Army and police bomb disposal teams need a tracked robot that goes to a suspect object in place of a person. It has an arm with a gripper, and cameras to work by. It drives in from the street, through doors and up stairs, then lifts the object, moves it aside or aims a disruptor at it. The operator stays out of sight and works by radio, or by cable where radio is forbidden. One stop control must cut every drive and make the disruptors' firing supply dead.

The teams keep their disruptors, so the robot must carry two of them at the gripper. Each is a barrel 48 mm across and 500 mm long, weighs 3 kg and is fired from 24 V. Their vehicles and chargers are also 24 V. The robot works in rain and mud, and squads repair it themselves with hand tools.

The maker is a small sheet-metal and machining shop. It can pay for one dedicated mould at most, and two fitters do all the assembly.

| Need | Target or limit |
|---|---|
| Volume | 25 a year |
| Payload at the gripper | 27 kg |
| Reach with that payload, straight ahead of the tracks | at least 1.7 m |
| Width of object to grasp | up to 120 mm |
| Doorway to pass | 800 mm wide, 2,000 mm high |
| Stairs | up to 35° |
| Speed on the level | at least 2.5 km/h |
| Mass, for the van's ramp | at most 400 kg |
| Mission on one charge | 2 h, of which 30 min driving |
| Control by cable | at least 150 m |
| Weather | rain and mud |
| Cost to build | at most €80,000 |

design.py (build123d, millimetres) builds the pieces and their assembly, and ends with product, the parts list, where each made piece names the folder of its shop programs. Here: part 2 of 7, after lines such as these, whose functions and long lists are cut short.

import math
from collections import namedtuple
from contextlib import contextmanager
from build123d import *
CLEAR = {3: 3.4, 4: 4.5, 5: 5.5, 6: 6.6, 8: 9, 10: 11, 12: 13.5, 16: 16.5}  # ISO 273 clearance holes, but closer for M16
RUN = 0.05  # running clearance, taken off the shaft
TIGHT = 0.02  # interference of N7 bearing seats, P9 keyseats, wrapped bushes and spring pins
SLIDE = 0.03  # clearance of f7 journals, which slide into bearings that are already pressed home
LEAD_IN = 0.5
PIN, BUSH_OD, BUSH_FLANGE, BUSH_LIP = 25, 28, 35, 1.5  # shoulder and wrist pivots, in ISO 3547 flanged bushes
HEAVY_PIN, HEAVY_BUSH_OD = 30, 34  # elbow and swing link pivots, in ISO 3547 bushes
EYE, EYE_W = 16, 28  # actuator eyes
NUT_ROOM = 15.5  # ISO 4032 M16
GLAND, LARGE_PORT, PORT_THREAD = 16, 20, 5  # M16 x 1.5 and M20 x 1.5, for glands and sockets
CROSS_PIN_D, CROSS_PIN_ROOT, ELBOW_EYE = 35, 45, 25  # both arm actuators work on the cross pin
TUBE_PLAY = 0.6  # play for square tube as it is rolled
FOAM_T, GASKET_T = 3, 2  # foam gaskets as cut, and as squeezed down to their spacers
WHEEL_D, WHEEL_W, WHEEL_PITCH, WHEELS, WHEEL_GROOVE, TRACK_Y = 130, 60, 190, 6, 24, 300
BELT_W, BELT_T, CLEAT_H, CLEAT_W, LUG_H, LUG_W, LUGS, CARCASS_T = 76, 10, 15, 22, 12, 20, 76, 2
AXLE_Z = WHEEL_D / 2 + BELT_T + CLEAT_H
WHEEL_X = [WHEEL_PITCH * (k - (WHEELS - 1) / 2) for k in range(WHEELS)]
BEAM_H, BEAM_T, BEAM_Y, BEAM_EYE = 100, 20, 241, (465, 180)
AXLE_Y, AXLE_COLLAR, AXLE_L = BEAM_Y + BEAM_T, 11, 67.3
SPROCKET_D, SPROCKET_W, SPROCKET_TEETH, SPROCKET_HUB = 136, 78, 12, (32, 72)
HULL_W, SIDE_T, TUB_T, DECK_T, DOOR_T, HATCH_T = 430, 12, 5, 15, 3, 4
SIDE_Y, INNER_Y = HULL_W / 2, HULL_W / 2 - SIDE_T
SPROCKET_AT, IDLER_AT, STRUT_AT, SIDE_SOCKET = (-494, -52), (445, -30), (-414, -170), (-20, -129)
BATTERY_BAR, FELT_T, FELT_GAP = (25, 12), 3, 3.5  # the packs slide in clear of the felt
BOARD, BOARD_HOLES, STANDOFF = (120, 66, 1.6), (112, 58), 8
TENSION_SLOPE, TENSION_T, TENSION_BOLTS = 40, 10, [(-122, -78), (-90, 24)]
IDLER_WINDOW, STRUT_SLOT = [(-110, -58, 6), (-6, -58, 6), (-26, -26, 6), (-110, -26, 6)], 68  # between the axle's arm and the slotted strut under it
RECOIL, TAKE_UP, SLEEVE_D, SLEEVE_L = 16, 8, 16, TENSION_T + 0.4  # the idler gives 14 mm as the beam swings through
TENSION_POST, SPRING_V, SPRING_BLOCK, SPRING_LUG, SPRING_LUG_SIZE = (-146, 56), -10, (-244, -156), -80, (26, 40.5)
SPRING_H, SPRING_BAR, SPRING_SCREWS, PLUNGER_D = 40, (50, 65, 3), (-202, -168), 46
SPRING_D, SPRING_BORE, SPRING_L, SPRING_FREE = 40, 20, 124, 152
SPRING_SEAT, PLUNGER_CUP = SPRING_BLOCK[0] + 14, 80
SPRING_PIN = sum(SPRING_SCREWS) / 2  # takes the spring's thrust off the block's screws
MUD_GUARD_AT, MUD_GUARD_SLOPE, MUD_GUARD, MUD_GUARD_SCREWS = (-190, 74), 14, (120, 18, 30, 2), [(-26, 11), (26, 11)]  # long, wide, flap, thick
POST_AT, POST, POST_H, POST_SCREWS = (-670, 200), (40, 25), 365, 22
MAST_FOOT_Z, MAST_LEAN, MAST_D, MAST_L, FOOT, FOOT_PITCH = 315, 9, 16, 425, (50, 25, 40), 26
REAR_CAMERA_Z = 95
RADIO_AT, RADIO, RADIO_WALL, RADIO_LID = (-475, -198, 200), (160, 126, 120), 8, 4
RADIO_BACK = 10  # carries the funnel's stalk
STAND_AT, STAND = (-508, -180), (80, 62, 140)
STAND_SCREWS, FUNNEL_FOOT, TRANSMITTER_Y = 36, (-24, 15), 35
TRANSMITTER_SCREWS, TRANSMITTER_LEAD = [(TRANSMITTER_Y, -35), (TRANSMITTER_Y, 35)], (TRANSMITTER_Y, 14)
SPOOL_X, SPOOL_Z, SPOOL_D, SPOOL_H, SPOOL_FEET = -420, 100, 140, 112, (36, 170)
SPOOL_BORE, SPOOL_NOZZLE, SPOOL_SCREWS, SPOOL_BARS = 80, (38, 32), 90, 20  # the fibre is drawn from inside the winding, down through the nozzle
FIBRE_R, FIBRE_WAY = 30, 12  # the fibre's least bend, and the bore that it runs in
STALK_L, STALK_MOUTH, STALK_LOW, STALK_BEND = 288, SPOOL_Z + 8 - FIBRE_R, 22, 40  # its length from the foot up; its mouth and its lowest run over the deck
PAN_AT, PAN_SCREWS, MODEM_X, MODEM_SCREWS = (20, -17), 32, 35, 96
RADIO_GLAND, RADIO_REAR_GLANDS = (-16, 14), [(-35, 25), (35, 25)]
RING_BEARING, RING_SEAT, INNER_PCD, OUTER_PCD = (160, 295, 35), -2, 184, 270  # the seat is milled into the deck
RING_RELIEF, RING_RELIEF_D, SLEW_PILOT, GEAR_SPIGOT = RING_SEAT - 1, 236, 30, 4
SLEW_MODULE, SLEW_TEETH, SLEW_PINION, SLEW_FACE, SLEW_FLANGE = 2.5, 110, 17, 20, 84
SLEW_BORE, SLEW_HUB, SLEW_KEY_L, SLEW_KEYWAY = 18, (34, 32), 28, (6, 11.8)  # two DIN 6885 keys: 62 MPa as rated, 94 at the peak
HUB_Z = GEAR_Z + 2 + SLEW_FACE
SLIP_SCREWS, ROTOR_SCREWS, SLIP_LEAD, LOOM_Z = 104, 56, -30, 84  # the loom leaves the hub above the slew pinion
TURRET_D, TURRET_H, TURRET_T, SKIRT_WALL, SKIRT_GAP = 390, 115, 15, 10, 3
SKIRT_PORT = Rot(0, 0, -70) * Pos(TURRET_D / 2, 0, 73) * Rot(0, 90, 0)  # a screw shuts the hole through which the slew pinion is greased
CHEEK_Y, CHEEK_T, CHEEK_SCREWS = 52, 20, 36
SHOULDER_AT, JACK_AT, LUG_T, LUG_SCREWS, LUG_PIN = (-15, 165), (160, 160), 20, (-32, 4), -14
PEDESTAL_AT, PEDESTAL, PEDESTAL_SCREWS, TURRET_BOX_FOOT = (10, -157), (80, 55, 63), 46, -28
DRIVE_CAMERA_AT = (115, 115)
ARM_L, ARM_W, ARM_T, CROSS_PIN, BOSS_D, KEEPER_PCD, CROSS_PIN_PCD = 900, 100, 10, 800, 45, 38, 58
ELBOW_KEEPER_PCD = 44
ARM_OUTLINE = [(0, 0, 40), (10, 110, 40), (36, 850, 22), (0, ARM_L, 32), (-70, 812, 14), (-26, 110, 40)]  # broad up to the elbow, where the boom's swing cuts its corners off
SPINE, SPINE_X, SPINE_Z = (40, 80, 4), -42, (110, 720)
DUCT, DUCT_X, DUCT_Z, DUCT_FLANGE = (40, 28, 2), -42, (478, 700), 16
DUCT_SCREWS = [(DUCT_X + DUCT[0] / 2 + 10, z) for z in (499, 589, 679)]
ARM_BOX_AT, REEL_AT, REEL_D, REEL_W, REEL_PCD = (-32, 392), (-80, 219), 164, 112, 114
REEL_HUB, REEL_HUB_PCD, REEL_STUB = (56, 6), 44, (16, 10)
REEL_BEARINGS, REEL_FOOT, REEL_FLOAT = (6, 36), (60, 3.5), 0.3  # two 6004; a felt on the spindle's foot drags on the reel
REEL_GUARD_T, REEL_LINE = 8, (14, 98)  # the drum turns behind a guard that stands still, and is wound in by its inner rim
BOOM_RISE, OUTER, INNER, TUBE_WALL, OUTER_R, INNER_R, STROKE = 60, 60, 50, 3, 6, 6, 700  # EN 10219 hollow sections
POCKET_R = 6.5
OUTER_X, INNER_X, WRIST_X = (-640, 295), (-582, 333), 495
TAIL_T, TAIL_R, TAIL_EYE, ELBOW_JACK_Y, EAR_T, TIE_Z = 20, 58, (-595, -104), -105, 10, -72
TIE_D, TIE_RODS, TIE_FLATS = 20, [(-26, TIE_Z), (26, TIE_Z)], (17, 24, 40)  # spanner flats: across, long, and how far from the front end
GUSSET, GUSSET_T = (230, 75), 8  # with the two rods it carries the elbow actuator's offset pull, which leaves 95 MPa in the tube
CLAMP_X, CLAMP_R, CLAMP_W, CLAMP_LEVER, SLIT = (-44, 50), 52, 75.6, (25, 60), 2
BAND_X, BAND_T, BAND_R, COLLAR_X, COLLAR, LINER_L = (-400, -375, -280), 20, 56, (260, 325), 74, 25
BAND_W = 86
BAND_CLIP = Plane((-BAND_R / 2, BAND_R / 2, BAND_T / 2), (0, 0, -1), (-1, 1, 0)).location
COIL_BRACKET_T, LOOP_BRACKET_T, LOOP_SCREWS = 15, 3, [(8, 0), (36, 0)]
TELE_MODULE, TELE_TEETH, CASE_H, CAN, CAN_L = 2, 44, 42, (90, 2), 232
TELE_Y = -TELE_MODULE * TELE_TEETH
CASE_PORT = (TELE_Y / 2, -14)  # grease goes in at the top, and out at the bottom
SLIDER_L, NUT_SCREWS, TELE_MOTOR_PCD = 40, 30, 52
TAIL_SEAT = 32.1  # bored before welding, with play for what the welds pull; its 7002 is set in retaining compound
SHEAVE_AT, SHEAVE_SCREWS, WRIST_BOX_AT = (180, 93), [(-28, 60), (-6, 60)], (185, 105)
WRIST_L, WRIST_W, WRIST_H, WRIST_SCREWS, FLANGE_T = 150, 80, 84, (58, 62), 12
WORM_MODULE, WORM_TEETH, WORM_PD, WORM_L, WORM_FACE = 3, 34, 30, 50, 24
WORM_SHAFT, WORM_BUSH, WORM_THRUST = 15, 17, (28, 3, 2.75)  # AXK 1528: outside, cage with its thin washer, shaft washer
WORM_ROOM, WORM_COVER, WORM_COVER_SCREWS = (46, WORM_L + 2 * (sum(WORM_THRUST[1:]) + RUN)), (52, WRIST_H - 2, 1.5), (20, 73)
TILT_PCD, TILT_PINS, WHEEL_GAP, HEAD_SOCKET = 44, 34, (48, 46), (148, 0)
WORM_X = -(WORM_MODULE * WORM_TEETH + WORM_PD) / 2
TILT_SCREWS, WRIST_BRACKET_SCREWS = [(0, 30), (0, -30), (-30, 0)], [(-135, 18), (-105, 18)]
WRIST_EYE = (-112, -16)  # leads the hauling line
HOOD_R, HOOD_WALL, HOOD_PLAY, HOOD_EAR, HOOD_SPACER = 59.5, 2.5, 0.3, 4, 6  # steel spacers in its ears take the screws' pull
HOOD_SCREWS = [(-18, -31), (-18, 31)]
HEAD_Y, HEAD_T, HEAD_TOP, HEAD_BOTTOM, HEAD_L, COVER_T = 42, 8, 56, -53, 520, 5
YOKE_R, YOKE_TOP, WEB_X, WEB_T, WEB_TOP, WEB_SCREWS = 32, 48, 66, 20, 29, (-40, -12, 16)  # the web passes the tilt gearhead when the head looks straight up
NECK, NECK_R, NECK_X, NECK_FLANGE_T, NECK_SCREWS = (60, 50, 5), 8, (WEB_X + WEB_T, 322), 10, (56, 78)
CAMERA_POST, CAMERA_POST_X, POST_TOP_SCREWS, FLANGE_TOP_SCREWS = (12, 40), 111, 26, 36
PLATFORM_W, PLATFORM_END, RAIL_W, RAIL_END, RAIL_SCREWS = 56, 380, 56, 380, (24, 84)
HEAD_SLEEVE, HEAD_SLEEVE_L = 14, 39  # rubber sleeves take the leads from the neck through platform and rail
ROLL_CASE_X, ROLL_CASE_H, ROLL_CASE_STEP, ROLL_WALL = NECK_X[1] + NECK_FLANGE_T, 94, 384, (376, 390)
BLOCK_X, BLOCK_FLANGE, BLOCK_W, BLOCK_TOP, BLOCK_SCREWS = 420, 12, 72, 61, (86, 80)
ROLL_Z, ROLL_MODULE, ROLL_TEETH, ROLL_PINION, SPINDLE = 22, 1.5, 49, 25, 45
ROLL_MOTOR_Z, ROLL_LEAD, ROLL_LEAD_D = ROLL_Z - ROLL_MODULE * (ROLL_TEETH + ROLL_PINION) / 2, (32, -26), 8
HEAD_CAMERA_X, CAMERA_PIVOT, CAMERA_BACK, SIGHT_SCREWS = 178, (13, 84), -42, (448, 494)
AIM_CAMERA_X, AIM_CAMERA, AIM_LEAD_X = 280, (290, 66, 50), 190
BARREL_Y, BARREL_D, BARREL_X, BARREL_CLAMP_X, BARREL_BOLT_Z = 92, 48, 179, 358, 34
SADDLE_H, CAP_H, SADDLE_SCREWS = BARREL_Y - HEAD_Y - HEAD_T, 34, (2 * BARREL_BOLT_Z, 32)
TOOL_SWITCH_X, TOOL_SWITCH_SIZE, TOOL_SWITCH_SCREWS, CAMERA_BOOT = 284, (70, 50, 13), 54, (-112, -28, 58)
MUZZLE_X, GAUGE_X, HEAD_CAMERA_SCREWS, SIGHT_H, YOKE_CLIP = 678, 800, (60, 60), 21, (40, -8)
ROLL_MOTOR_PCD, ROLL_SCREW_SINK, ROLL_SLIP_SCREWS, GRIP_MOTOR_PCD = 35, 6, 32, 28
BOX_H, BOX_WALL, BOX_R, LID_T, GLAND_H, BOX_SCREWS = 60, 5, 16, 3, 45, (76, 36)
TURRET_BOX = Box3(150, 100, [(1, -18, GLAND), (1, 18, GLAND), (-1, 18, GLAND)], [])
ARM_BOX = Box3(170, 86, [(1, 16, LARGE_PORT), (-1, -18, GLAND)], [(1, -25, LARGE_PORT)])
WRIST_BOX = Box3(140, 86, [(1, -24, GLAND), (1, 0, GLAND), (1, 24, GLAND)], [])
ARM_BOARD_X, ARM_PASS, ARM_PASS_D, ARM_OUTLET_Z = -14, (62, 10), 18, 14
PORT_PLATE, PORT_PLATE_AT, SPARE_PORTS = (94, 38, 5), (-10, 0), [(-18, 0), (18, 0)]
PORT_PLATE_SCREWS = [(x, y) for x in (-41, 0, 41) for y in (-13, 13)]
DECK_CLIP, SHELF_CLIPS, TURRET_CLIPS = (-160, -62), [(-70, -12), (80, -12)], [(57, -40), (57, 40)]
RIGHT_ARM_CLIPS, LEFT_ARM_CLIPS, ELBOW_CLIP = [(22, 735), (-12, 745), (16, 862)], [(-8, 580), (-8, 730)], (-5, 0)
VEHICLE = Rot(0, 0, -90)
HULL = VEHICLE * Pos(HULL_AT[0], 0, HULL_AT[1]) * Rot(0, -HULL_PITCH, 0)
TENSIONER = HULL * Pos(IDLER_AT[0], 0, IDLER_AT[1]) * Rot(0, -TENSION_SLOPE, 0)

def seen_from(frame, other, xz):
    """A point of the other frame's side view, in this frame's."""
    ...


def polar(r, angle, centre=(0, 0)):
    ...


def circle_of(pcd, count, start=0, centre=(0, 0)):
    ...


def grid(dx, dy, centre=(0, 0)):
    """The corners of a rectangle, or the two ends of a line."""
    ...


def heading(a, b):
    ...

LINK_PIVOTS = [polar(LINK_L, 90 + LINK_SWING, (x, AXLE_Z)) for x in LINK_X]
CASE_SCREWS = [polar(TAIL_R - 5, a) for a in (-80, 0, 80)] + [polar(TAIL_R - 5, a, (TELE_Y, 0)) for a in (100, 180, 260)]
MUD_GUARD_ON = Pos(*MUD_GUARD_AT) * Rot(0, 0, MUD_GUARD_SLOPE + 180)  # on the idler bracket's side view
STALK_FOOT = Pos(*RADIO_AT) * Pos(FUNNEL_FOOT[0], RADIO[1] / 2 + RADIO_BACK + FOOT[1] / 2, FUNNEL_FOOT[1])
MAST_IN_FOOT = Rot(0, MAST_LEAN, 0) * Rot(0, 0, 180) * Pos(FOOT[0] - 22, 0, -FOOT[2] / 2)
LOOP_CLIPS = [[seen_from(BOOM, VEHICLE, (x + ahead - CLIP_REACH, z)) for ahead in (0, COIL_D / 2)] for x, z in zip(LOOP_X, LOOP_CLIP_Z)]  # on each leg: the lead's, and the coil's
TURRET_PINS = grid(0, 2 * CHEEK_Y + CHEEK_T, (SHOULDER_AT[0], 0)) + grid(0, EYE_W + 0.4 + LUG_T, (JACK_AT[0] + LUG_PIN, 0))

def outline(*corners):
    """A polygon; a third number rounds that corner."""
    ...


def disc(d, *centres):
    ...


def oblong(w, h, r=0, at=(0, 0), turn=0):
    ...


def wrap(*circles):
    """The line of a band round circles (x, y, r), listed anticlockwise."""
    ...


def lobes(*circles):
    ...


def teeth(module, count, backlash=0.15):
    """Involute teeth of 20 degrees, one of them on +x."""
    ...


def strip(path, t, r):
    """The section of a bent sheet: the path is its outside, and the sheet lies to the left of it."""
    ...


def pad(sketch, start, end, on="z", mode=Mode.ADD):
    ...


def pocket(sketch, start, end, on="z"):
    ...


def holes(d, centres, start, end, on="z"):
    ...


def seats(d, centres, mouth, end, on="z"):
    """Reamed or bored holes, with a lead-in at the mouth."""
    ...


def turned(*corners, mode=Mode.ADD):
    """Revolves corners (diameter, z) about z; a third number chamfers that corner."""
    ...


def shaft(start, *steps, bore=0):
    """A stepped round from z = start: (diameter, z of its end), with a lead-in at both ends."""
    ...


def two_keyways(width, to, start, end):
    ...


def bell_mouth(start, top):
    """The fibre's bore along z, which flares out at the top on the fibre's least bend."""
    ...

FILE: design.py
def make_bracket_post():
    reach = BEAM_Y - SIDE_Y
    with BuildPart() as part:
        shaft(-SIDE_T - NUT_ROOM, (16, -4), (13, 0), (38, reach))
        holes(10, [(0, 0)], reach, reach - 20)
    return part.part


def eye_post(grip, reach):
    """Carries an actuator's eye at that reach from a plate that is grip thick."""
    with BuildPart() as part:
        shaft(-grip - NUT_ROOM, (16, -4), (13, 0), (32, reach), (EYE - RUN, reach + EYE_W + 0.4))
        holes(8, [(0, 0)], reach + EYE_W + 0.4, reach + 6)
    return part.part


def make_hull_eye_post():
    return eye_post(SIDE_T, TRACK_Y - EYE_W / 2 - 0.2 - SIDE_Y)


def make_beam_eye_post():
    return eye_post(BEAM_T, TRACK_Y - EYE_W / 2 - 0.2 - AXLE_Y)


def make_pivot_cap():
    with BuildPart() as part:
        turned((CLEAR[10], 0), (148, 0, 1), (148, 14, 2), (132, 14), (132, 8), (CLEAR[10], 8))
    return part.part


def make_idler_bracket():
    with BuildPart() as part:
        pad(outline((-365, 42, 6), (-250, -12, 40), (-220, -40, 10), (-168, -58, 30), (-124, -104, 14), (-100, -80, 14), (-118, -52, 12), (-118, -18, 12), (-66, -4, 15), (-66, 44, 15),
                    (-150, 82, 20), (-250, 56, 30), (-290, 42, 30), (-360, 60, 6)), 0, TENSION_T)
        holes(CLEAR[10], [TENSION_POST, seen_from(TENSIONER, VEHICLE, LINK_PIVOTS[1])], 0, TENSION_T)
        holes(10, TENSION_BOLTS, 0, TENSION_T)
        holes(CLEAR[8], [(u, SPRING_V) for u in SPRING_SCREWS], 0, TENSION_T)
        holes(6, [(SPRING_PIN, SPRING_V)], 0, TENSION_T)
        holes(5, [MUD_GUARD_ON * Pos(*p) for p in MUD_GUARD_SCREWS], 0, TENSION_T)
    return part.part


def make_mud_guard():
    """Its flap leans in over the bracket's top edge, and keeps stones out of the gap behind it."""
    length, width, flap, t = MUD_GUARD
    with BuildPart() as part:
        pad(strip([(width, t), (-t, t), polar(flap, 205, (-t, t))], t, 3), -length / 2, length / 2, "x")
        holes(CLEAR[5], MUD_GUARD_SCREWS, 0, t)
    return part.part


def make_idler_plate():  # an open frame, faced on both sides to 0.05, as it slides under washers
    with BuildPart() as part:
        pad(outline((26, -82, 24), (26, 26, 20), (-50, 43, 60), (-128, 46, 8), (-128, -52, 6), (-180, -52, 5), (-116, -124, 10)), 0, TENSION_T)
        pocket(outline(*IDLER_WINDOW), 0, TENSION_T)
        holes(10, [(0, 0)], 0, TENSION_T)
        holes(12, [(SPRING_LUG, SPRING_V)], 0, TENSION_T)
        for (u, v), reach in zip(TENSION_BOLTS, (STRUT_SLOT, RECOIL)):
            pocket(lobes(*[(u + end, v, SLEEVE_D / 2 + 0.15) for end in (-TAKE_UP, reach)]), 0, TENSION_T)
    return part.part


def make_spring_block():
    with BuildPart() as part:
        pad(oblong(*SPRING_BAR, at=(0, SPRING_BAR[1] / 2)), *SPRING_BLOCK, "x")
        seats(PLUNGER_D, [(0, SPRING_H)], SPRING_BLOCK[1], SPRING_SEAT, "x")
        holes(8, [(u, 0) for u in SPRING_SCREWS], 0, 12)
        holes(6, [(SPRING_PIN, 0)], 0, 12)
    return part.part


def make_tension_spring():
    with BuildPart() as part:
        pad(disc(SPRING_D), 0, SPRING_L)
        holes(SPRING_BORE, [(0, 0)], 0, SPRING_L)
    return part.part


def make_spring_plunger():
    """A cup that keeps grit off the spring; the origin lies on its floor."""
    with BuildPart() as part:
        shaft(-PLUNGER_CUP, (PLUNGER_D - 0.3, -4), (48, 4), (12, SPRING_LUG - SPRING_LUG_SIZE[0] / 2 - SPRING_SEAT - SPRING_L))
        seats(SPRING_D + 1, [(0, 0)], -PLUNGER_CUP, 0)
    return part.part


def make_guide_sleeve():  # longer than the idler plate is thick, so that the plate slides under its washers
    with BuildPart() as part:
        shaft(0, (SLEEVE_D, SLEEVE_L), bore=10.2)
    return part.part


def make_spring_lug():
    with BuildPart() as part:
        shaft(0, SPRING_LUG_SIZE, bore=12.5)
    return part.part


def belt_line(offset):
    """The belt's run over the floor, that far outside the wheels."""
    r = WHEEL_D / 2 + offset
    return (*seen_from(VEHICLE, HULL, SPROCKET_AT), SPROCKET_D / 2 + offset), (WHEEL_X[0], AXLE_Z, r), (WHEEL_X[-1], AXLE_Z, r), (*seen_from(VEHICLE, HULL, IDLER_AT), r)


def belt_places(count, start=0.0):
    """Even steps along the belt's cords from where it meets the sprocket: x along the belt, y inward."""
    cords = wrap(*belt_line(BELT_T / 2))
    x, z, r = belt_line(BELT_T / 2)[0]
    first = cords.param_at_point((x - r, z))
    way = -math.copysign(1, cords.tangent_at(first).Y)
    spots = [(first + (k + start) / count) % 1 for k in range(count)]
    return [Location(cords.position_at(u), heading((0, 0), tuple(cords.tangent_at(u) * way))) for u in spots]


def make_belt_carcass():
    with BuildPart() as part:
        pad(lobes(*belt_line((BELT_T + CARCASS_T) / 2)), -BELT_W / 2, BELT_W / 2)
        pocket(lobes(*belt_line((BELT_T - CARCASS_T) / 2)), -BELT_W / 2, BELT_W / 2)
        pocket(Sketch([place * oblong(10, BELT_T).face() for place in belt_places(LUGS // 4)]), -4, 4)  # the rubber keys through
    return part.part


def make_track_belt():
    h = BELT_T / 2
    cleat = outline((-CLEAT_W / 2 - 2, 2 - h), (2 - CLEAT_W / 2, -h - CLEAT_H, 6), (CLEAT_W / 2 - 2, -h - CLEAT_H, 6), (CLEAT_W / 2 + 2, 2 - h)).face()
    lug = outline((-11, h - 2), (11, h - 2), (5, h + LUG_H), (-5, h + LUG_H)).face()
    with BuildPart() as part:
        pad(lobes(*belt_line(BELT_T)), -BELT_W / 2, BELT_W / 2)
        pocket(lobes(*belt_line(0)), -BELT_W / 2, BELT_W / 2)
        pad(Sketch([place * cleat for place in belt_places(LUGS // 2, 0.25)]), -BELT_W / 2, BELT_W / 2)
        pad(Sketch([place * lug for place in belt_places(LUGS)]), -LUG_W / 2, LUG_W / 2)
        add(make_belt_carcass(), mode=Mode.SUBTRACT)
    return part.part


# ---------------------------------------------------------------- rear equipment
def make_rear_post():
    with BuildPart() as part:
        pad(oblong(*POST), 0, POST_H)
        holes(8, grid(POST_SCREWS, 0), 0, 22)
        holes(10, [(0, 0)], POST_H, POST_H - 18)
        holes(6, circle_of(FOOT_PITCH, 2, 90 - MAST_LEAN, (0, MAST_FOOT_Z)), -POST[1] / 2, POST[1] / 2, "y")
        holes(CLEAR[6], grid(0, 40, (0, REAR_CAMERA_Z)), -POST[1] / 2, POST[1] / 2, "y")
    return part.part


def make_mast_foot():
    with BuildPart() as part:
        pad(oblong(FOOT[0], FOOT[1], 4, (FOOT[0] / 2 - 8, 0)), -FOOT[2] / 2, FOOT[2] / 2)
        seats(MAST_D + 0.1, [(FOOT[0] - 22, 0)], FOOT[2] / 2, -FOOT[2] / 2)
        holes(CLEAR[6], grid(0, FOOT_PITCH), -FOOT[1] / 2, FOOT[1] / 2, "y")
        holes(5, [(0, 0)], FOOT[0] - 8, FOOT[0] - 22, "x")
    return part.part


def tube(d, wall, length):
    with BuildPart() as part:
        pad(disc(d), 0, length)
        holes(d - 2 * wall, [(0, 0)], 0, length)
    return part.part


def make_mast():
    return tube(MAST_D, 3, MAST_L)


def stalk_corners():
    """The stalk's line on the hull: down from the spool's axis, across the hatch, and up through its foot."""
    top = (STALK_FOOT * MAST_IN_FOOT * Pos(0, 0, STALK_L)).position
    knee = Vector(top.X - (top.Z - STALK_LOW) * math.tan(math.radians(MAST_LEAN)), top.Y, STALK_LOW)
    return [Vector(SPOOL_X, 0, STALK_MOUTH), Vector(SPOOL_X, 0, STALK_LOW), knee, top]


def make_funnel_stalk():
    corners = stalk_corners()
    with BuildPart() as part:
        with BuildLine() as way:
            FilletPolyline(*corners, radius=STALK_BEND)
        sweep(Pos(corners[0]) * (disc(MAST_D) - disc(FIBRE_WAY)), way.wire())
    return part.part


def make_aerial_base():
    with BuildPart() as part:
        turned((0, 0), (28, 0, 1), (28, 14), (88, 30), (88, 38, 1), (0, 38))
        seats(MAST_D + 0.1, [(0, 0)], 0, 20)
        holes(10, [(0, 0)], 20, 38)
        holes(5, [(0, 7)], 0, 14, "x")
    return part.part


def make_fibre_funnel():
    with BuildPart() as part:
        turned((0, 0), (28, 0, 1), (28, 72), (74, 103), (74, 108, LEAD_IN), (0, 108))
        bell_mouth(0, 108)
        seats(MAST_D + 0.1, [(0, 0)], 0, 20)
        holes(5, [(0, 7)], 0, 14, "x")
    return part.part


def case_screws(size):
    return grid(size[0] - RADIO_WALL, size[2] - 24) + (grid(size[0] - RADIO_WALL, 0) if size[0] > 100 else [])


def case(size):
    """A length of box section along y, with tapped ends for its lids."""
    pad(oblong(size[0], size[2]), -size[1] / 2, size[1] / 2, "y")
    pocket(oblong(size[0] - 2 * RADIO_WALL, size[2] - 2 * RADIO_WALL), -size[1] / 2, size[1] / 2, "y")
    for end in (-1, 1):
        holes(4, case_screws(size), end * size[1] / 2, end * (size[1] / 2 - 12), "y")


def make_radio_case():
    x, z = RADIO[0] / 2, RADIO[2] / 2
    with BuildPart() as part:
        case(RADIO)
        holes(CLEAR[8], grid(STAND_SCREWS, 0, (STAND_AT[0] - RADIO_AT[0], STAND_AT[1] - RADIO_AT[1])), -z, 0)
        holes(CLEAR[4], grid(PAN_SCREWS, PAN_SCREWS, PAN_AT), z, 0)
        holes(25, [PAN_AT], z, 0)
        holes(4, grid(0, MODEM_SCREWS, (MODEM_X, 0)), -z, 0)
        holes(GLAND, [RADIO_GLAND], x, 0, "x")
        holes(5, TRANSMITTER_SCREWS, x, 0, "x")
        holes(24, [TRANSMITTER_LEAD], x, 0, "x")
        holes(GLAND, RADIO_REAR_GLANDS, -x, 0, "x")
    return part.part


def make_radio_stand():
    with BuildPart() as part:
        case(STAND)
        holes(CLEAR[8], grid(STAND_SCREWS, 0), -STAND[2] / 2, 0)
        holes(8, grid(STAND_SCREWS, 0), STAND[2] / 2, 0)
    return part.part


def case_lid(size, t=RADIO_LID, tapped=()):
    with BuildPart() as part:
        pad(oblong(size[0] + 2, size[2], 2), 0, t)
        holes(CLEAR[4], case_screws(size), 0, t)
        if tapped:
            holes(6, tapped, 0, t)
    return part.part


def make_radio_lid():
    return case_lid(RADIO)


def make_radio_back():
    return case_lid(RADIO, RADIO_BACK, circle_of(FOOT_PITCH, 2, 90 - MAST_LEAN, FUNNEL_FOOT))


def make_stand_lid():
    return case_lid(STAND)


def make_spool_stand():
    y, top = SPOOL_FEET[1] / 2, SPOOL_Z - GASKET_T - HATCH_T
    with BuildPart() as part:
        pad(strip([(y + 12, 3), (y - 18, 3), (y - 18, top), (18 - y, top), (18 - y, 3), (-y - 12, 3)], 3, 4), -36, 36, "x")
        holes(CLEAR[5], grid(*SPOOL_FEET), 0, 3)
        holes(SPOOL_NOZZLE[0] + 1, [(0, 0)], top - 3, top)
        holes(CLEAR[6], grid(0, SPOOL_SCREWS), top - 3, top)
    return part.part


# ---------------------------------------------------------------- turret
def make_slew_gear():
    with BuildPart() as part:
        pad(teeth(SLEW_MODULE, SLEW_TEETH), 2, 2 + SLEW_FACE)
        pad(disc(208), 0, 2)
        shaft(-GEAR_SPIGOT, (RING_BEARING[0] - 0.2, 1))  # centres it in the bearing's bore
        holes(RING_BEARING[0] - 16, [(0, 0)], -GEAR_SPIGOT, 0)
        seats(166, [(0, 0)], 2 + SLEW_FACE, 5)
        holes(36, [(0, 0)], 0, 5)
        holes(CLEAR[10], circle_of(INNER_PCD, 12, 15), 0, 2 + SLEW_FACE)
        holes(CLEAR[4], grid(ROTOR_SCREWS, 0), 0, 5)
    return part.part


def make_slew_pinion(bore=SLEW_BORE):  # its bore is ground after hardening
    with BuildPart() as part:
        shaft(SLEW_FACE, SLEW_HUB)
        pad(teeth(SLEW_MODULE, SLEW_PINION), 0, SLEW_FACE + 2)
        seats(bore, [(0, 0)], 0, SLEW_HUB[1])
        two_keyways(*SLEW_KEYWAY, 0, SLEW_HUB[1])
    return part.part


def make_turret_hub():
    h = TURRET_H - TURRET_T - HUB_Z
    with BuildPart() as part:
        shaft(0, (206, h), bore=RING_BEARING[0])
        holes(CLEAR[10], circle_of(INNER_PCD, 12, 15), 0, h)
        holes(24, [(0, LOOM_Z - HUB_Z)], -110, 0, "y")
    return part.part


def make_turret_plate():
    with BuildPart() as part:
        pad(disc(TURRET_D), 0, TURRET_T)
        holes(CLEAR[10], circle_of(INNER_PCD, 12, 15), 0, TURRET_T)
        holes(CLEAR[4], circle_of(TURRET_D - SKIRT_WALL, 12), 0, TURRET_T)
        holes(CLEAR[12], grid(CHEEK_SCREWS, 2 * CHEEK_Y + CHEEK_T, (SHOULDER_AT[0], 0)), 0, TURRET_T)
        holes(CLEAR[10], [p for x in LUG_SCREWS for p in grid(0, EYE_W + 0.4 + LUG_T, (JACK_AT[0] + x, 0))], 0, TURRET_T)
        holes(CLEAR[6], grid(PEDESTAL_SCREWS, 0, PEDESTAL_AT) + circle_of(30, 2, -45, DRIVE_CAMERA_AT), 0, TURRET_T)
        holes(8, TURRET_PINS, 0, TURRET_T)
        holes(25, [PEDESTAL_AT], 0, TURRET_T)
        holes(4, TURRET_CLIPS, TURRET_T, TURRET_T - 8)
    return part.part


def make_turret_skirt():
    h = TURRET_H - TURRET_T - SKIRT_GAP
    with BuildPart() as part:
        pad(disc(TURRET_D), 0, h)
        holes(TURRET_D - 2 * SKIRT_WALL, [(0, 0)], 0, h)
        holes(4, circle_of(TURRET_D - SKIRT_WALL, 12), h, h - 14)
        with Locations(SKIRT_PORT):
            Hole(2.5, SKIRT_WALL + 1)
    return part.part


def make_shoulder_cheek():
    h = SHOULDER_AT[1] - TURRET_H
    with BuildPart() as part:
        pad(outline((-40, -h), (40, -h), (31, 32, 30), (-31, 32, 30)), 0, CHEEK_T)
        holes(PIN, [(0, 0)], 0, CHEEK_T)
        holes(5, grid(KEEPER_PCD, 0), 0, CHEEK_T)
        holes(12, grid(CHEEK_SCREWS, 0, (0, CHEEK_T / 2)), -h, 26 - h, "y")
        holes(8, [(0, CHEEK_T / 2)], -h, 18 - h, "y")
    return part.part


def make_jack_lug():
    h = JACK_AT[1] - TURRET_H
    with BuildPart() as part:
        pad(outline((-44, -h), (20, -h), (20, 20, 19), (-20, 20, 19), (-20, 24 - h, 8), (-44, 24 - h, 4)), 0, LUG_T)
        holes(EYE, [(0, 0)], 0, LUG_T)
        holes(10, [(x, LUG_T / 2) for x in LUG_SCREWS], -h, 17.5 - h, "y")
        holes(8, [(LUG_PIN, LUG_T / 2)], -h, 18 - h, "y")
    return part.part


def pivot_pin(d, grip, keeper):
    with BuildPart() as part:
        shaft(-grip, (d - RUN, 0), (keeper + 12, 5))
        holes(CLEAR[5], grid(keeper, 0), 0, 5)
    return part.part


def make_shoulder_pin():
    return pivot_pin(PIN, 2 * (CHEEK_Y + CHEEK_T), KEEPER_PCD)


def make_elbow_pin():
    return pivot_pin(HEAVY_PIN, ARM_W, ELBOW_KEEPER_PCD)


def make_pedestal():
    w, d, h = PEDESTAL
    with BuildPart() as part:
        pad(oblong(w, d, 4), 0, h)
        pocket(outline((-28, 6, 7), (28, 6, 7), (28, h - 6, 27), (-28, h - 6, 27)), -d / 2, 2 - d / 2, "y")
        holes(25, [(0, 0)], 0, h)
        holes(6, grid(PEDESTAL_SCREWS, 0), 0, 16)
        holes(6, grid(PEDESTAL_SCREWS, 0), h, h - 16)
    return part.part


def lid_screws(box):
    return grid(box.length - 11, box.width - 11)


def enclosure(box, board_x=0):
    """A milled box for one drive board, open at the top."""
    pad(oblong(box.length, box.width, 5), 0, BOX_H)
    pocket(oblong(box.length - 2 * BOX_WALL, box.width - 2 * BOX_WALL, BOX_R), BOX_WALL, BOX_H)
    holes(4, lid_screws(box), BOX_H, BOX_H - 12)
    holes(3, grid(*BOARD_HOLES, (board_x, 0)), 0, BOX_WALL)
    for end, y, d in box.ends:
        holes(d, [(y, GLAND_H)], end * box.length / 2, end * (box.length / 2 - 16), "x")
    for flank, x, d in box.flanks:
        holes(d, [(x, GLAND_H)], flank * box.width / 2, 0, "y")


def make_turret_box():
    with BuildPart() as part:
        enclosure(TURRET_BOX)
        holes(25, [(TURRET_BOX_FOOT, PEDESTAL[1] / 2)], -TURRET_BOX.width / 2, 0, "y")
        holes(CLEAR[6], grid(PEDESTAL_SCREWS, 0, (TURRET_BOX_FOOT, PEDESTAL[1] / 2)), -TURRET_BOX.width / 2, 0, "y")
    return part.part


def make_arm_box():
    with BuildPart() as part:
        enclosure(ARM_BOX, ARM_BOARD_X)
        holes(CLEAR[5], grid(*BOX_SCREWS), 0, BOX_WALL)
        holes(ARM_PASS_D, [ARM_PASS], 0, BOX_WALL)
        holes(GLAND, [(ARM_PASS[1], ARM_OUTLET_Z)], ARM_BOX.length / 2, 0, "x")
    return part.part


def make_wrist_box():
    with BuildPart() as part:
        enclosure(WRIST_BOX)
        holes(5, grid(*BOX_SCREWS), 0, BOX_WALL)
    return part.part


def box_lid(box):
    with BuildPart() as part:
        pad(oblong(box.length, box.width, 5), 0, LID_T)
        holes(CLEAR[4], lid_screws(box), 0, LID_T)
    return part.part


def make_turret_box_lid():
    return box_lid(TURRET_BOX)


def make_arm_box_lid():
    with BuildPart() as part:
        add(box_lid(ARM_BOX))
        for d, centres in ((LARGE_PORT + 1, SPARE_PORTS), (4, PORT_PLATE_SCREWS)):
            pocket(Pos(*PORT_PLATE_AT) * disc(d, *centres), 0, LID_T)
    return part.part


def make_port_plate():  # takes the sockets of further mission tools
    with BuildPart() as part:
        pad(oblong(*PORT_PLATE[:2], 5), 0, PORT_PLATE[2])
        holes(LARGE_PORT, SPARE_PORTS, 0, PORT_PLATE[2])
        holes(CLEAR[4], PORT_PLATE_SCREWS, 0, PORT_PLATE[2])
    return part.part


def make_wrist_box_lid():
    return box_lid(WRIST_BOX)


def box_gasket(box):
    with BuildPart() as part:
        pad(oblong(box.length, box.width, 5), 0, FOAM_T)
        pocket(oblong(box.length - 2 * BOX_WALL, box.width - 2 * BOX_WALL, BOX_R + 2), 0, FOAM_T)
        holes(7, lid_screws(box), 0, FOAM_T)
    return part.part


def make_turret_box_gasket():
    return box_gasket(TURRET_BOX)


def make_arm_box_gasket():
    return box_gasket(ARM_BOX)


def make_wrist_box_gasket():
    return box_gasket(WRIST_BOX)


# ---------------------------------------------------------------- lower arm
ARM_PASS_AT = (ARM_BOX_AT[0] - ARM_PASS[1], ARM_BOX_AT[1] + ARM_PASS[0])


def arm_plate(cross_pin):
    pad(lobes(*ARM_OUTLINE), 0, ARM_T)
    holes(BOSS_D, [(0, 0)], 0, ARM_T)
    holes(cross_pin, [(0, CROSS_PIN)], 0, ARM_T)
    holes(HEAVY_PIN, [(0, ARM_L)], 0, ARM_T)


def make_right_arm_plate():
    with BuildPart() as part:
        arm_plate(CROSS_PIN_ROOT)
        pad(lobes((*REEL_AT, REEL_FOOT[0] / 2), (-30, REEL_AT[1], 36)), 0, ARM_T)
        holes(10, [REEL_AT], 0, ARM_T)
        holes(5, grid(CROSS_PIN_PCD, 0, (0, CROSS_PIN)) + grid(*BOX_SCREWS[::-1], ARM_BOX_AT), 0, ARM_T)
        holes(ARM_PASS_D, [ARM_PASS_AT], 0, ARM_T)
        holes(4, RIGHT_ARM_CLIPS + DUCT_SCREWS, 0, ARM_T)
    return part.part


def make_left_arm_plate():
    with BuildPart() as part:
        arm_plate(CROSS_PIN_D)
        holes(5, grid(ELBOW_KEEPER_PCD, 0, (0, ARM_L)), 0, ARM_T)
        holes(GLAND, [ARM_PASS_AT], 0, ARM_T)
        holes(4, LEFT_ARM_CLIPS, 0, ARM_T)
    return part.part


def box_section(w, h, wall, start, end, r=0):
    with BuildPart() as part:
        pad(oblong(w, h, r), start, end)
        pocket(oblong(w - 2 * wall, h - 2 * wall, max(r - wall, 0)), start, end)
    return part.part


def make_arm_spine():
    with BuildPart() as part:
        add(box_section(*SPINE, *SPINE_Z))
        holes(ARM_PASS_D, [(0, ARM_PASS_AT[1])], -SPINE[1] / 2, SPINE[1] / 2, "y")
    return part.part


def make_arm_duct():
    """A folded cover over the elbow actuator's gland and lead; y runs up the arm."""
    (w, h, t), x = DUCT, DUCT_X + DUCT[0] / 2
    with BuildPart() as part:
        pad(strip([(x + DUCT_FLANGE, t), (x, t), (x, h), (x - w, h), (x - w, 0)], t, 2), *DUCT_Z, "y")
        holes(CLEAR[4], DUCT_SCREWS, 0, t)
    return part.part


def make_shoulder_boss():
    with BuildPart() as part:
        shaft(0, (BOSS_D - RUN, ARM_W), bore=BUSH_OD)
    return part.part


def make_cross_pin():  # thickest where it leaves the right plate, and blended at both steps
    reach, step = -ELBOW_JACK_Y - ARM_W / 2 - EYE_W / 2 - 0.2, (EYE_W - ARM_W) / 2 + 0.2
    shank, root, journal, end = CROSS_PIN_D - RUN, CROSS_PIN_ROOT - RUN, ELBOW_EYE - RUN, reach + EYE_W + 0.4
    with BuildPart() as part:
        turned((0, -ARM_W), (shank, -ARM_W, LEAD_IN), (shank, step + 2, 2), (root, step + 2, LEAD_IN), (root, 0), (CROSS_PIN_PCD + 11, 0), (CROSS_PIN_PCD + 11, 5),
               (48, 5), (34, reach - 2), (journal, reach - 2, 2), (journal, end, LEAD_IN), (0, end))
        holes(CLEAR[5], grid(CROSS_PIN_PCD, 0), 0, 5)
        holes(8, [(0, 0)], end, reach + 8)
    return part.part


def make_eye_spacer():
    with BuildPart() as part:
        shaft(0, (44, (SPINE[1] - EYE_W) / 2 - 0.4), bore=CROSS_PIN_D + 0.2)
    return part.part

def make_cable_reel():
    (back, floor), (start, end), face = REEL_BEARINGS, REEL_LINE, REEL_W - REEL_GUARD_T - 1
    with BuildPart() as part:
        turned((37, back), (REEL_D, back, 1), (REEL_D, start), (124, start), (124, end), (REEL_D - 10, end), (REEL_D - 10, face, 1), (104, face), (104, floor), (37, floor))
        seats(42 - 4 * TIGHT, [(0, 0)], back, back + 12)  # 6004, tighter in acetal than in metal
        seats(42 - 4 * TIGHT, [(0, 0)], floor, floor - 12)
    return part.part


def make_reel_guard():
    with BuildPart() as part:
        pad(disc(REEL_D) - disc(100), 0, REEL_GUARD_T)
        holes(4, circle_of(REEL_PCD, 4, 45), 0, REEL_GUARD_T)
    return part.part


def make_reel_spindle():
    with BuildPart() as part:
        shaft(0, REEL_FOOT, (25, REEL_BEARINGS[0]), (20 - SLIDE, REEL_BEARINGS[1] + REEL_FLOAT), bore=10.2)
    return part.part


def make_reel_felt():
    return ring(46, REEL_FOOT[0] - 2, FELT_T)


def make_reel_cover():
    with BuildPart() as part:
        pad(disc(REEL_D - 4), 0, LID_T)
        holes(CLEAR[4], circle_of(REEL_PCD, 4, 45), 0, LID_T)
        holes(CLEAR[4], circle_of(REEL_HUB_PCD, 6), 0, LID_T)
        holes(REEL_STUB[0] + 0.5, [(0, 0)], 0, LID_T)
    return part.part


def make_reel_hub():  # one screw draws it onto the spindle, and both onto the arm
    with BuildPart() as part:
        shaft(REEL_BEARINGS[1] + REEL_FLOAT - REEL_W, (25, -REEL_HUB[1]), (REEL_HUB[0], 0), REEL_STUB, bore=10.5)
        holes(4, circle_of(REEL_HUB_PCD, 6), -REEL_HUB[1], 0)
    return part.part


# ---------------------------------------------------------------- boom
def make_outer_tube():
    with BuildPart() as part:
        add(box_section(OUTER, OUTER, TUBE_WALL, *OUTER_X, OUTER_R))
        for on in "xy":
            holes(5.2, [(0, COLLAR_X[0] + 10)], -OUTER / 2, OUTER / 2, on)
    return part.part


def make_inner_tube():
    return box_section(INNER, INNER, TUBE_WALL, *INNER_X, INNER_R)


def tube_room(play):
    """A milled opening for the outer tube, relieved for the sharpest corner that EN 10219 allows."""
    centre = OUTER + TUBE_PLAY - 2 * POCKET_R + 1.2
    return oblong(OUTER + play, OUTER + play, POCKET_R) + disc(2 * POCKET_R, *grid(centre, centre))


def make_tail_plate():
    y, z = ELBOW_JACK_Y, TAIL_EYE[1]
    with BuildPart() as part:
        pad(lobes((0, 0, TAIL_R), (TELE_Y, 0, TAIL_R)), 0, TAIL_T)
        pad(outline((-90, -30), (-90, z + 26, 8), (y - 30, z + 24, 6), (y - 30, z - 22, 6), (-50, z - 22, 30), (44, TIE_Z - 12, 15), (44, -30)), 0, TAIL_T)
        holes(26, [(0, 0), (TELE_Y, 0)], 0, TAIL_T)
        seats(TAIL_SEAT, [(0, 0)], 0, 9)
        holes(CLEAR[5], circle_of(TELE_MOTOR_PCD, 4, 45, (TELE_Y, 0)), 0, TAIL_T)
        holes(CLEAR[12], TIE_RODS, 0, TAIL_T)
        holes(4, CASE_SCREWS, 0, 12)
    return part.part


def make_tail_ear():
    reach = TAIL_EYE[0] - OUTER_X[0]
    with BuildPart() as part:
        pad(outline((-reach, -18), (18, -18, 17), (18, 18, 17), (-reach, 18)), 0, EAR_T)
        holes(EYE, [(0, 0)], 0, EAR_T)
    return part.part


def make_tail_gusset():
    length, height = GUSSET
    with BuildPart() as part:
        pad(outline((0, 0), (length, 0), (length, 5), (10, height, 10), (0, height)), -GUSSET_T / 2, GUSSET_T / 2)
    return part.part


def make_motor_can():
    with BuildPart() as part:
        add(tube(*CAN, CAN_L))
        for on in "xy":
            holes(CLEAR[4], [(0, CAN_L - 7)], -CAN[0] / 2, CAN[0] / 2, on)
    return part.part


def make_can_cap():
    with BuildPart() as part:
        shaft(-14, (CAN[0] - 2 * CAN[1] - 0.3, 0), (CAN[0], 4))
        holes(GLAND, [(0, 0)], -14, 4)
        for side in (-1, 1):
            for on in "xy":
                holes(4, [(0, -7)], side * CAN[0] / 2, side * (CAN[0] / 2 - 15), on)
    return part.part


def make_gear_case():
    with BuildPart() as part:
        pad(lobes((0, 0, TAIL_R), (TELE_Y, 0, TAIL_R)), -CASE_H, 0)
        pocket(lobes((0, 0, TAIL_R - 10), (TELE_Y, 0, TAIL_R - 10)), -28, 0)
        seats(32 - TIGHT, [(0, 0)], -28, -37)  # 7002
        holes(26, [(0, 0)], -37, -38)
        holes(CLEAR[4], CASE_SCREWS, -CASE_H, 0)
        holes(5, [CASE_PORT], -TAIL_R, TAIL_R, "y")
    return part.part


def make_telescope_gear():
    with BuildPart() as part:
        shaft(0.1, (20, 2), (30, 26), (20, 27.9))
        pad(teeth(TELE_MODULE, TELE_TEETH), 2, 14)
        seats(15, [(0, 0)], 27.9, 0)
        holes(5, [(0, 20)], -15, 15, "y")
    return part.part


def make_tie_rod():
    length, (flats, long, back) = CLAMP_X[0] - OUTER_X[0], TIE_FLATS
    with BuildPart() as part:
        pad(disc(TIE_D), 0, length)
        for side in (-1, 1):
            pocket(oblong(TIE_D, long, at=(0, length - back)), side * flats / 2, side * TIE_D, "x")
        holes(12, [(0, 0)], 0, 24)
        holes(12, [(0, 0)], length, length - 24)
    return part.part


def make_elbow_clamp():
    w, low = CLAMP_W / 2, -BOOM_RISE - 28
    half = [(w, low, 6), (w, -26, 9), (CLAMP_R, -14, 14), (CLAMP_R, 24, 30), (20, 48, 9), (20, 70, 3)]
    with BuildPart() as part:
        pad(outline(*half, *[(-y, *rest) for y, *rest in half[::-1]]), *CLAMP_X, "x")
        pocket(Rot(0, 0, 45) * tube_room(TUBE_PLAY / 2), *CLAMP_X, "x")
        pocket(oblong(SLIT, 40, at=(0, 52)), *CLAMP_X, "x")
        for side in (-1, 1):
            seats(HEAVY_BUSH_OD, [(0, -BOOM_RISE)], side * w, 0, "y")
        holes(12, TIE_RODS, CLAMP_X[0], CLAMP_X[0] + 22, "x")
        holes(CLEAR[8], [CLAMP_LEVER], -20, 0, "y")
        holes(8, [CLAMP_LEVER], 20, 0, "y")
        holes(CLEAR[6], SHEAVE_SCREWS, 20, 0, "y")
        holes(6, SHEAVE_SCREWS, -20, 0, "y")
        holes(4, [ELBOW_CLIP], CLAMP_R, CLAMP_R - 8, "y")
        holes(4, LOOP_SCREWS, -CLAMP_R, 8.5 - CLAMP_R, "y")
    return part.part


def make_boom_band():
    w = BAND_W / 2
    with BuildPart() as part:
        pad(outline((0, BAND_R, 12), (-BAND_R, 0, 12), (-w, w - BAND_R, 8), (-w, TIE_Z - 17, 12), (w, TIE_Z - 17, 12), (w, w - BAND_R, 8), (BAND_R, 0, 12)), 0, BAND_T)
        pocket(oblong(OUTER + TUBE_PLAY + 0.2, OUTER + TUBE_PLAY + 0.2, 4, turn=45), 0, BAND_T)
        holes(TIE_D + 0.5, TIE_RODS, 0, BAND_T)
        holes(6, [(TIE_Z, BAND_T / 2)], -w, TIE_RODS[0][0], "x")
        with Locations(BAND_CLIP):
            Hole(2, 10)
    return part.part


def make_boom_collar():
    end = OUTER_X[1] + LINER_L
    with BuildPart() as part:
        pad(oblong(COLLAR, COLLAR, 12), *COLLAR_X)
        pocket(tube_room(TUBE_PLAY), COLLAR_X[0], end)
        pocket(oblong(INNER + 3, INNER + 3, 7), end, COLLAR_X[1])
        for on in "xy":
            holes(5, [(0, COLLAR_X[0] + 10)], -COLLAR / 2, COLLAR / 2, on)
    return part.part


def make_collar_liner():
    side = OUTER + TUBE_PLAY - 2 * RUN
    with BuildPart() as part:
        pad(oblong(side, side, OUTER_R), 0, LINER_L)
        pocket(oblong(INNER + TUBE_PLAY, INNER + TUBE_PLAY, 4.5), 0, LINER_L)
    return part.part


def make_tube_slider():
    side = OUTER - 2 * TUBE_WALL - TUBE_PLAY  # dressed to the tube as it is delivered
    with BuildPart() as part:
        pad(oblong(side, side, 6), 0, SLIDER_L)
        holes(30, circle_of(side + 27, 4), 0, SLIDER_L)  # clear of the tube's weld seam on any side
        seats(28.2, [(0, 0)], 0, SLIDER_L)
        holes(CLEAR[5], grid(NUT_SCREWS, NUT_SCREWS), 0, SLIDER_L)
    return part.part


def make_tube_plug():
    side = INNER - 2 * TUBE_WALL - 0.2  # dressed to the tube before welding
    with BuildPart() as part:
        pad(oblong(side, side, 3.5), 0, FLANGE_T)
        holes(29, [(0, 0)], 0, FLANGE_T)
        holes(5, grid(NUT_SCREWS, NUT_SCREWS), 0, FLANGE_T)
    return part.part


def make_wrist_flange():
    with BuildPart() as part:
        pad(oblong(WRIST_W, WRIST_H, 6), 0, FLANGE_T)
        holes(CLEAR[8], grid(*WRIST_SCREWS), 0, FLANGE_T)
        holes(20, [(0, 0)], 0, FLANGE_T)
    return part.part


def make_sheave_bracket():
    x, z = SHEAVE_AT
    with BuildPart() as part:
        pad(outline((-40, 52, 4), (120, 52, 30), (x + 28, z - 4, 14), (x + 2, z + 28, 14), (112, 74, 30), (-40, 70, 4)), 0, 6)
        holes(CLEAR[6], SHEAVE_SCREWS, 0, 6)
        holes(6, [SHEAVE_AT], 0, 6)
    return part.part


def make_line_sheave():
    with BuildPart() as part:
        turned((14, 0), (86, 0, 1), (86, 6), (70, 6), (70, 18), (86, 18), (86, 24, 1), (14, 24))
    return part.part


def make_sheave_spindle():
    with BuildPart() as part:
        shaft(0, (14 - 2 * RUN, 24.4), (24, 29), bore=6.5)
    return part.part


def make_coil_bracket():
    end = LOOP_CLIPS[1][0][0] - 10
    with BuildPart() as part:
        pad(outline((402, 9, 4), (402, 34, 4), (end, 34, 6), (end, 13, 6), (340, 13, 10), (348, 9, 10)), 0, COIL_BRACKET_T)
        holes(CLEAR[6], [(WRIST_X + u, v) for u, v in WRIST_BRACKET_SCREWS], 0, COIL_BRACKET_T)
        holes(4, LOOP_CLIPS[1], 0, COIL_BRACKET_T)
    return part.part


def make_loop_bracket():
    start, end = LOOP_SCREWS[0][0] - 8, LOOP_CLIPS[0][1][0] + 20
    with BuildPart() as part:
        pad(oblong(end - start, 22, 6, ((start + end) / 2, -2)), 0, LOOP_BRACKET_T)
        holes(CLEAR[4], LOOP_SCREWS, 0, LOOP_BRACKET_T)
        holes(4, LOOP_CLIPS[0], 0, LOOP_BRACKET_T)
    return part.part


def make_wrist_box_bracket():
    x, z = WRIST_BOX_AT
    with BuildPart() as part:
        pad(outline((x - 50, z - 30, 6), (320, 40, 20), (348, 8, 6), (402, 8, 6), (402, 36, 6), (x + 60, z + 30, 20), (x - 50, z + 30, 6)), 0, 6)
        holes(CLEAR[5], grid(*BOX_SCREWS, WRIST_BOX_AT), 0, 6)
        holes(CLEAR[6], [(WRIST_X + u, v) for u, v in WRIST_BRACKET_SCREWS], 0, 6)
    return part.part


# ---------------------------------------------------------------- wrist and head
def make_wrist_body():
    w, h = WRIST_W / 2, WRIST_H / 2
    with BuildPart() as part:
        pad(outline((-WRIST_L, -h), (40, -h, 40), (40, h, 40), (-WRIST_L, h)), -w, w, "y")
        pocket(oblong(100, WHEEL_GAP[1], 9, (50 - WHEEL_GAP[0], 0)), -h, h)
        pocket(oblong(*WORM_ROOM, 8.5, (WORM_X, 0)), -w, w, "y")
        for side in (-1, 1):
            seats(BUSH_OD, [(0, 0)], side * w, 0, "y")
            holes(6, WRIST_BRACKET_SCREWS, side * w, side * (w - 14), "y")
            holes(4, grid(*WORM_COVER_SCREWS, (WORM_X, 0)), side * w, side * (w - 8), "y")
            holes(4, HOOD_SCREWS, side * h, side * (h - 10))
        holes(WORM_BUSH, [(WORM_X, 0)], -h, h)
        holes(6, [WRIST_EYE], -w, 15 - w, "y")
        holes(5, [(WORM_X + x, y) for x, y in TILT_SCREWS], h, h - 12)
        holes(8, grid(*WRIST_SCREWS), -WRIST_L, 22 - WRIST_L, "x")
    return part.part


def make_worm_cover():  # keeps the grease round the worm
    with BuildPart() as part:
        pad(oblong(*WORM_COVER[:2], 4), 0, WORM_COVER[2])
        holes(CLEAR[4], grid(*WORM_COVER_SCREWS), 0, WORM_COVER[2])
    return part.part


def make_wheel_hood():
    """Two of these meet round the tilt wheel's hub, and shut its teeth in with their grease."""
    w, back, top = WHEEL_GAP[1] / 2 - HOOD_PLAY, WHEEL_GAP[0] - HOOD_PLAY, WRIST_H / 2
    with BuildPart() as part:
        pad(disc(2 * HOOD_R) + oblong(back, top, at=(-back / 2, top / 2)), -w, w, "y")
        pad(oblong(160, 2 * w, 9, (80 - back, 0)), HOOD_PLAY / 2, HOOD_R + 1, mode=Mode.INTERSECT)
        pad(oblong(16, WRIST_W - 4, 4, (HOOD_SCREWS[0][0], 0)), top, top + HOOD_EAR)
        holes(2 * (HOOD_R - HOOD_WALL), [(0, 0)], -WORM_FACE / 2 - 1.5, WORM_FACE / 2 + 1.5, "y")
        holes(45, [(0, 0)], -w, w, "y")
        holes(HOOD_SPACER + 0.2, HOOD_SCREWS, top, top + HOOD_EAR)
    return part.part


def make_tilt_shaft():
    y = HEAD_Y + HEAD_T
    with BuildPart() as part:
        shaft(-y, (PIN - 0.03, y), (60, y + 6))
        holes(CLEAR[6], circle_of(TILT_PCD, 4, 45), y, y + 6)
        holes(8, grid(TILT_PCD, 0), y, y + 6)
        holes(6, grid(0, TILT_PINS), -13, 13, "y")
    return part.part


def make_head_plate():
    """A cheek of the yoke."""
    with BuildPart() as part:
        pad(lobes((0, 0, YOKE_R), (50, HEAD_BOTTOM + 10, 10), (NECK_X[0] - 3, HEAD_BOTTOM + 3, 3), (NECK_X[0] - 3, YOKE_TOP - 3, 3), (50, YOKE_TOP - 10, 10)), 0, HEAD_T)
        holes(PIN, [(0, 0)], 0, HEAD_T)
        holes(6, circle_of(TILT_PCD, 4, 45), 0, HEAD_T)
        holes(8, grid(TILT_PCD, 0), 0, HEAD_T)
        holes(CLEAR[8], [(WEB_X + WEB_T / 2, z) for z in WEB_SCREWS], 0, HEAD_T)
        holes(4, [YOKE_CLIP], 0, HEAD_T)
    return part.part


def make_yoke_web():
    with BuildPart() as part:
        pad(oblong(2 * HEAD_Y, WEB_TOP - HEAD_BOTTOM, at=(0, (WEB_TOP + HEAD_BOTTOM) / 2)), 0, WEB_T)
        for side in (-1, 1):
            holes(8, [(z, WEB_T / 2) for z in WEB_SCREWS], side * HEAD_Y, side * (HEAD_Y - 14), "x")
        holes(4, grid(RAIL_SCREWS[0], 0, (0, WEB_T / 2)), HEAD_BOTTOM, HEAD_BOTTOM + 9, "y")
    return part.part


def make_head_neck():
    """A box section that carries the front of the head, with the wiring inside."""
    with BuildPart() as part:
        add(box_section(*NECK, *NECK_X, NECK_R))
        holes(LARGE_PORT, [HEAD_SOCKET[::-1]], NECK[0] / 2, 0, "x")
        holes(HEAD_SLEEVE, [(0, HEAD_CAMERA_X), (0, TOOL_SWITCH_X)], NECK[1] / 2, 0, "y")
        holes(HEAD_SLEEVE, [(0, AIM_LEAD_X)], -NECK[1] / 2, 0, "y")
    return part.part


def make_camera_post():
    t, w = CAMERA_POST
    with BuildPart() as part:
        pad(oblong(w, HEAD_TOP - NECK[1] / 2, at=(0, (HEAD_TOP + NECK[1] / 2) / 2)), 0, t)
        holes(4, grid(POST_TOP_SCREWS, 0, (0, t / 2)), HEAD_TOP, HEAD_TOP - 9, "y")
    return part.part


def make_neck_flange():
    w = HEAD_Y + HEAD_T
    half = [(w, HEAD_BOTTOM, 2), (w, ROLL_CASE_H / 2 - 2, 6), (PLATFORM_W / 2, HEAD_TOP, 6)]
    with BuildPart() as part:
        pad(outline(*half, *[(-y, *rest) for y, *rest in half[::-1]]), 0, NECK_FLANGE_T)
        pocket(oblong(NECK[0] - 2 * NECK[2], NECK[1] - 2 * NECK[2], 6), 0, NECK_FLANGE_T)
        holes(CLEAR[6], grid(*NECK_SCREWS), 0, NECK_FLANGE_T)
        for pitch, z, way in ((FLANGE_TOP_SCREWS, HEAD_TOP, -1), (RAIL_SCREWS[1], HEAD_BOTTOM, 1)):
            holes(4, grid(pitch, 0, (0, NECK_FLANGE_T / 2)), z, z + 9 * way, "y")
    return part.part


def roll_gears(room):
    """Circles round the roll gear and its pinion, that far outside their teeth."""
    return [(0, z, ROLL_MODULE * (count / 2 + 1) + room) for z, count in ((ROLL_Z, ROLL_TEETH), (ROLL_MOTOR_Z, ROLL_PINION))]


def roll_flange():
    (gear, pinion), (a, b, c, d) = roll_gears(3.75), [(*p, 7) for p in grid(*BLOCK_SCREWS)]
    return lobes(gear, b, a, pinion, c, d)


def make_roll_case():
    """Holds the slip ring behind its wall and the gears before it; the barrels' saddles sit on its flanks."""
    w = HEAD_Y + HEAD_T
    with BuildPart() as part:
        pad(oblong(2 * w, ROLL_CASE_H, 7), ROLL_CASE_X, ROLL_CASE_STEP)
        pad(roll_flange(), ROLL_CASE_STEP, BLOCK_X)
        pocket(lobes((0, ROLL_Z, 22), (-29, -23, 9), (29, -23, 9)), ROLL_CASE_X, ROLL_WALL[0])
        pocket(lobes(*roll_gears(1.25)), ROLL_WALL[1], BLOCK_X)
        holes(12, [(0, ROLL_Z)], *ROLL_WALL)
        holes(3, grid(ROLL_SLIP_SCREWS, 0, (0, ROLL_Z)), *ROLL_WALL)
        holes(ROLL_LEAD_D, [ROLL_LEAD], ROLL_WALL[0], BLOCK_X)
        holes(6, grid(*NECK_SCREWS), ROLL_CASE_X, ROLL_CASE_X + 17)
        holes(6, grid(*BLOCK_SCREWS), BLOCK_X, BLOCK_X - 15)
        for side in (-1, 1):
            holes(6, grid(*SADDLE_SCREWS, (0, BARREL_CLAMP_X)), side * w, side * (w - 12), "x")
    return part.part
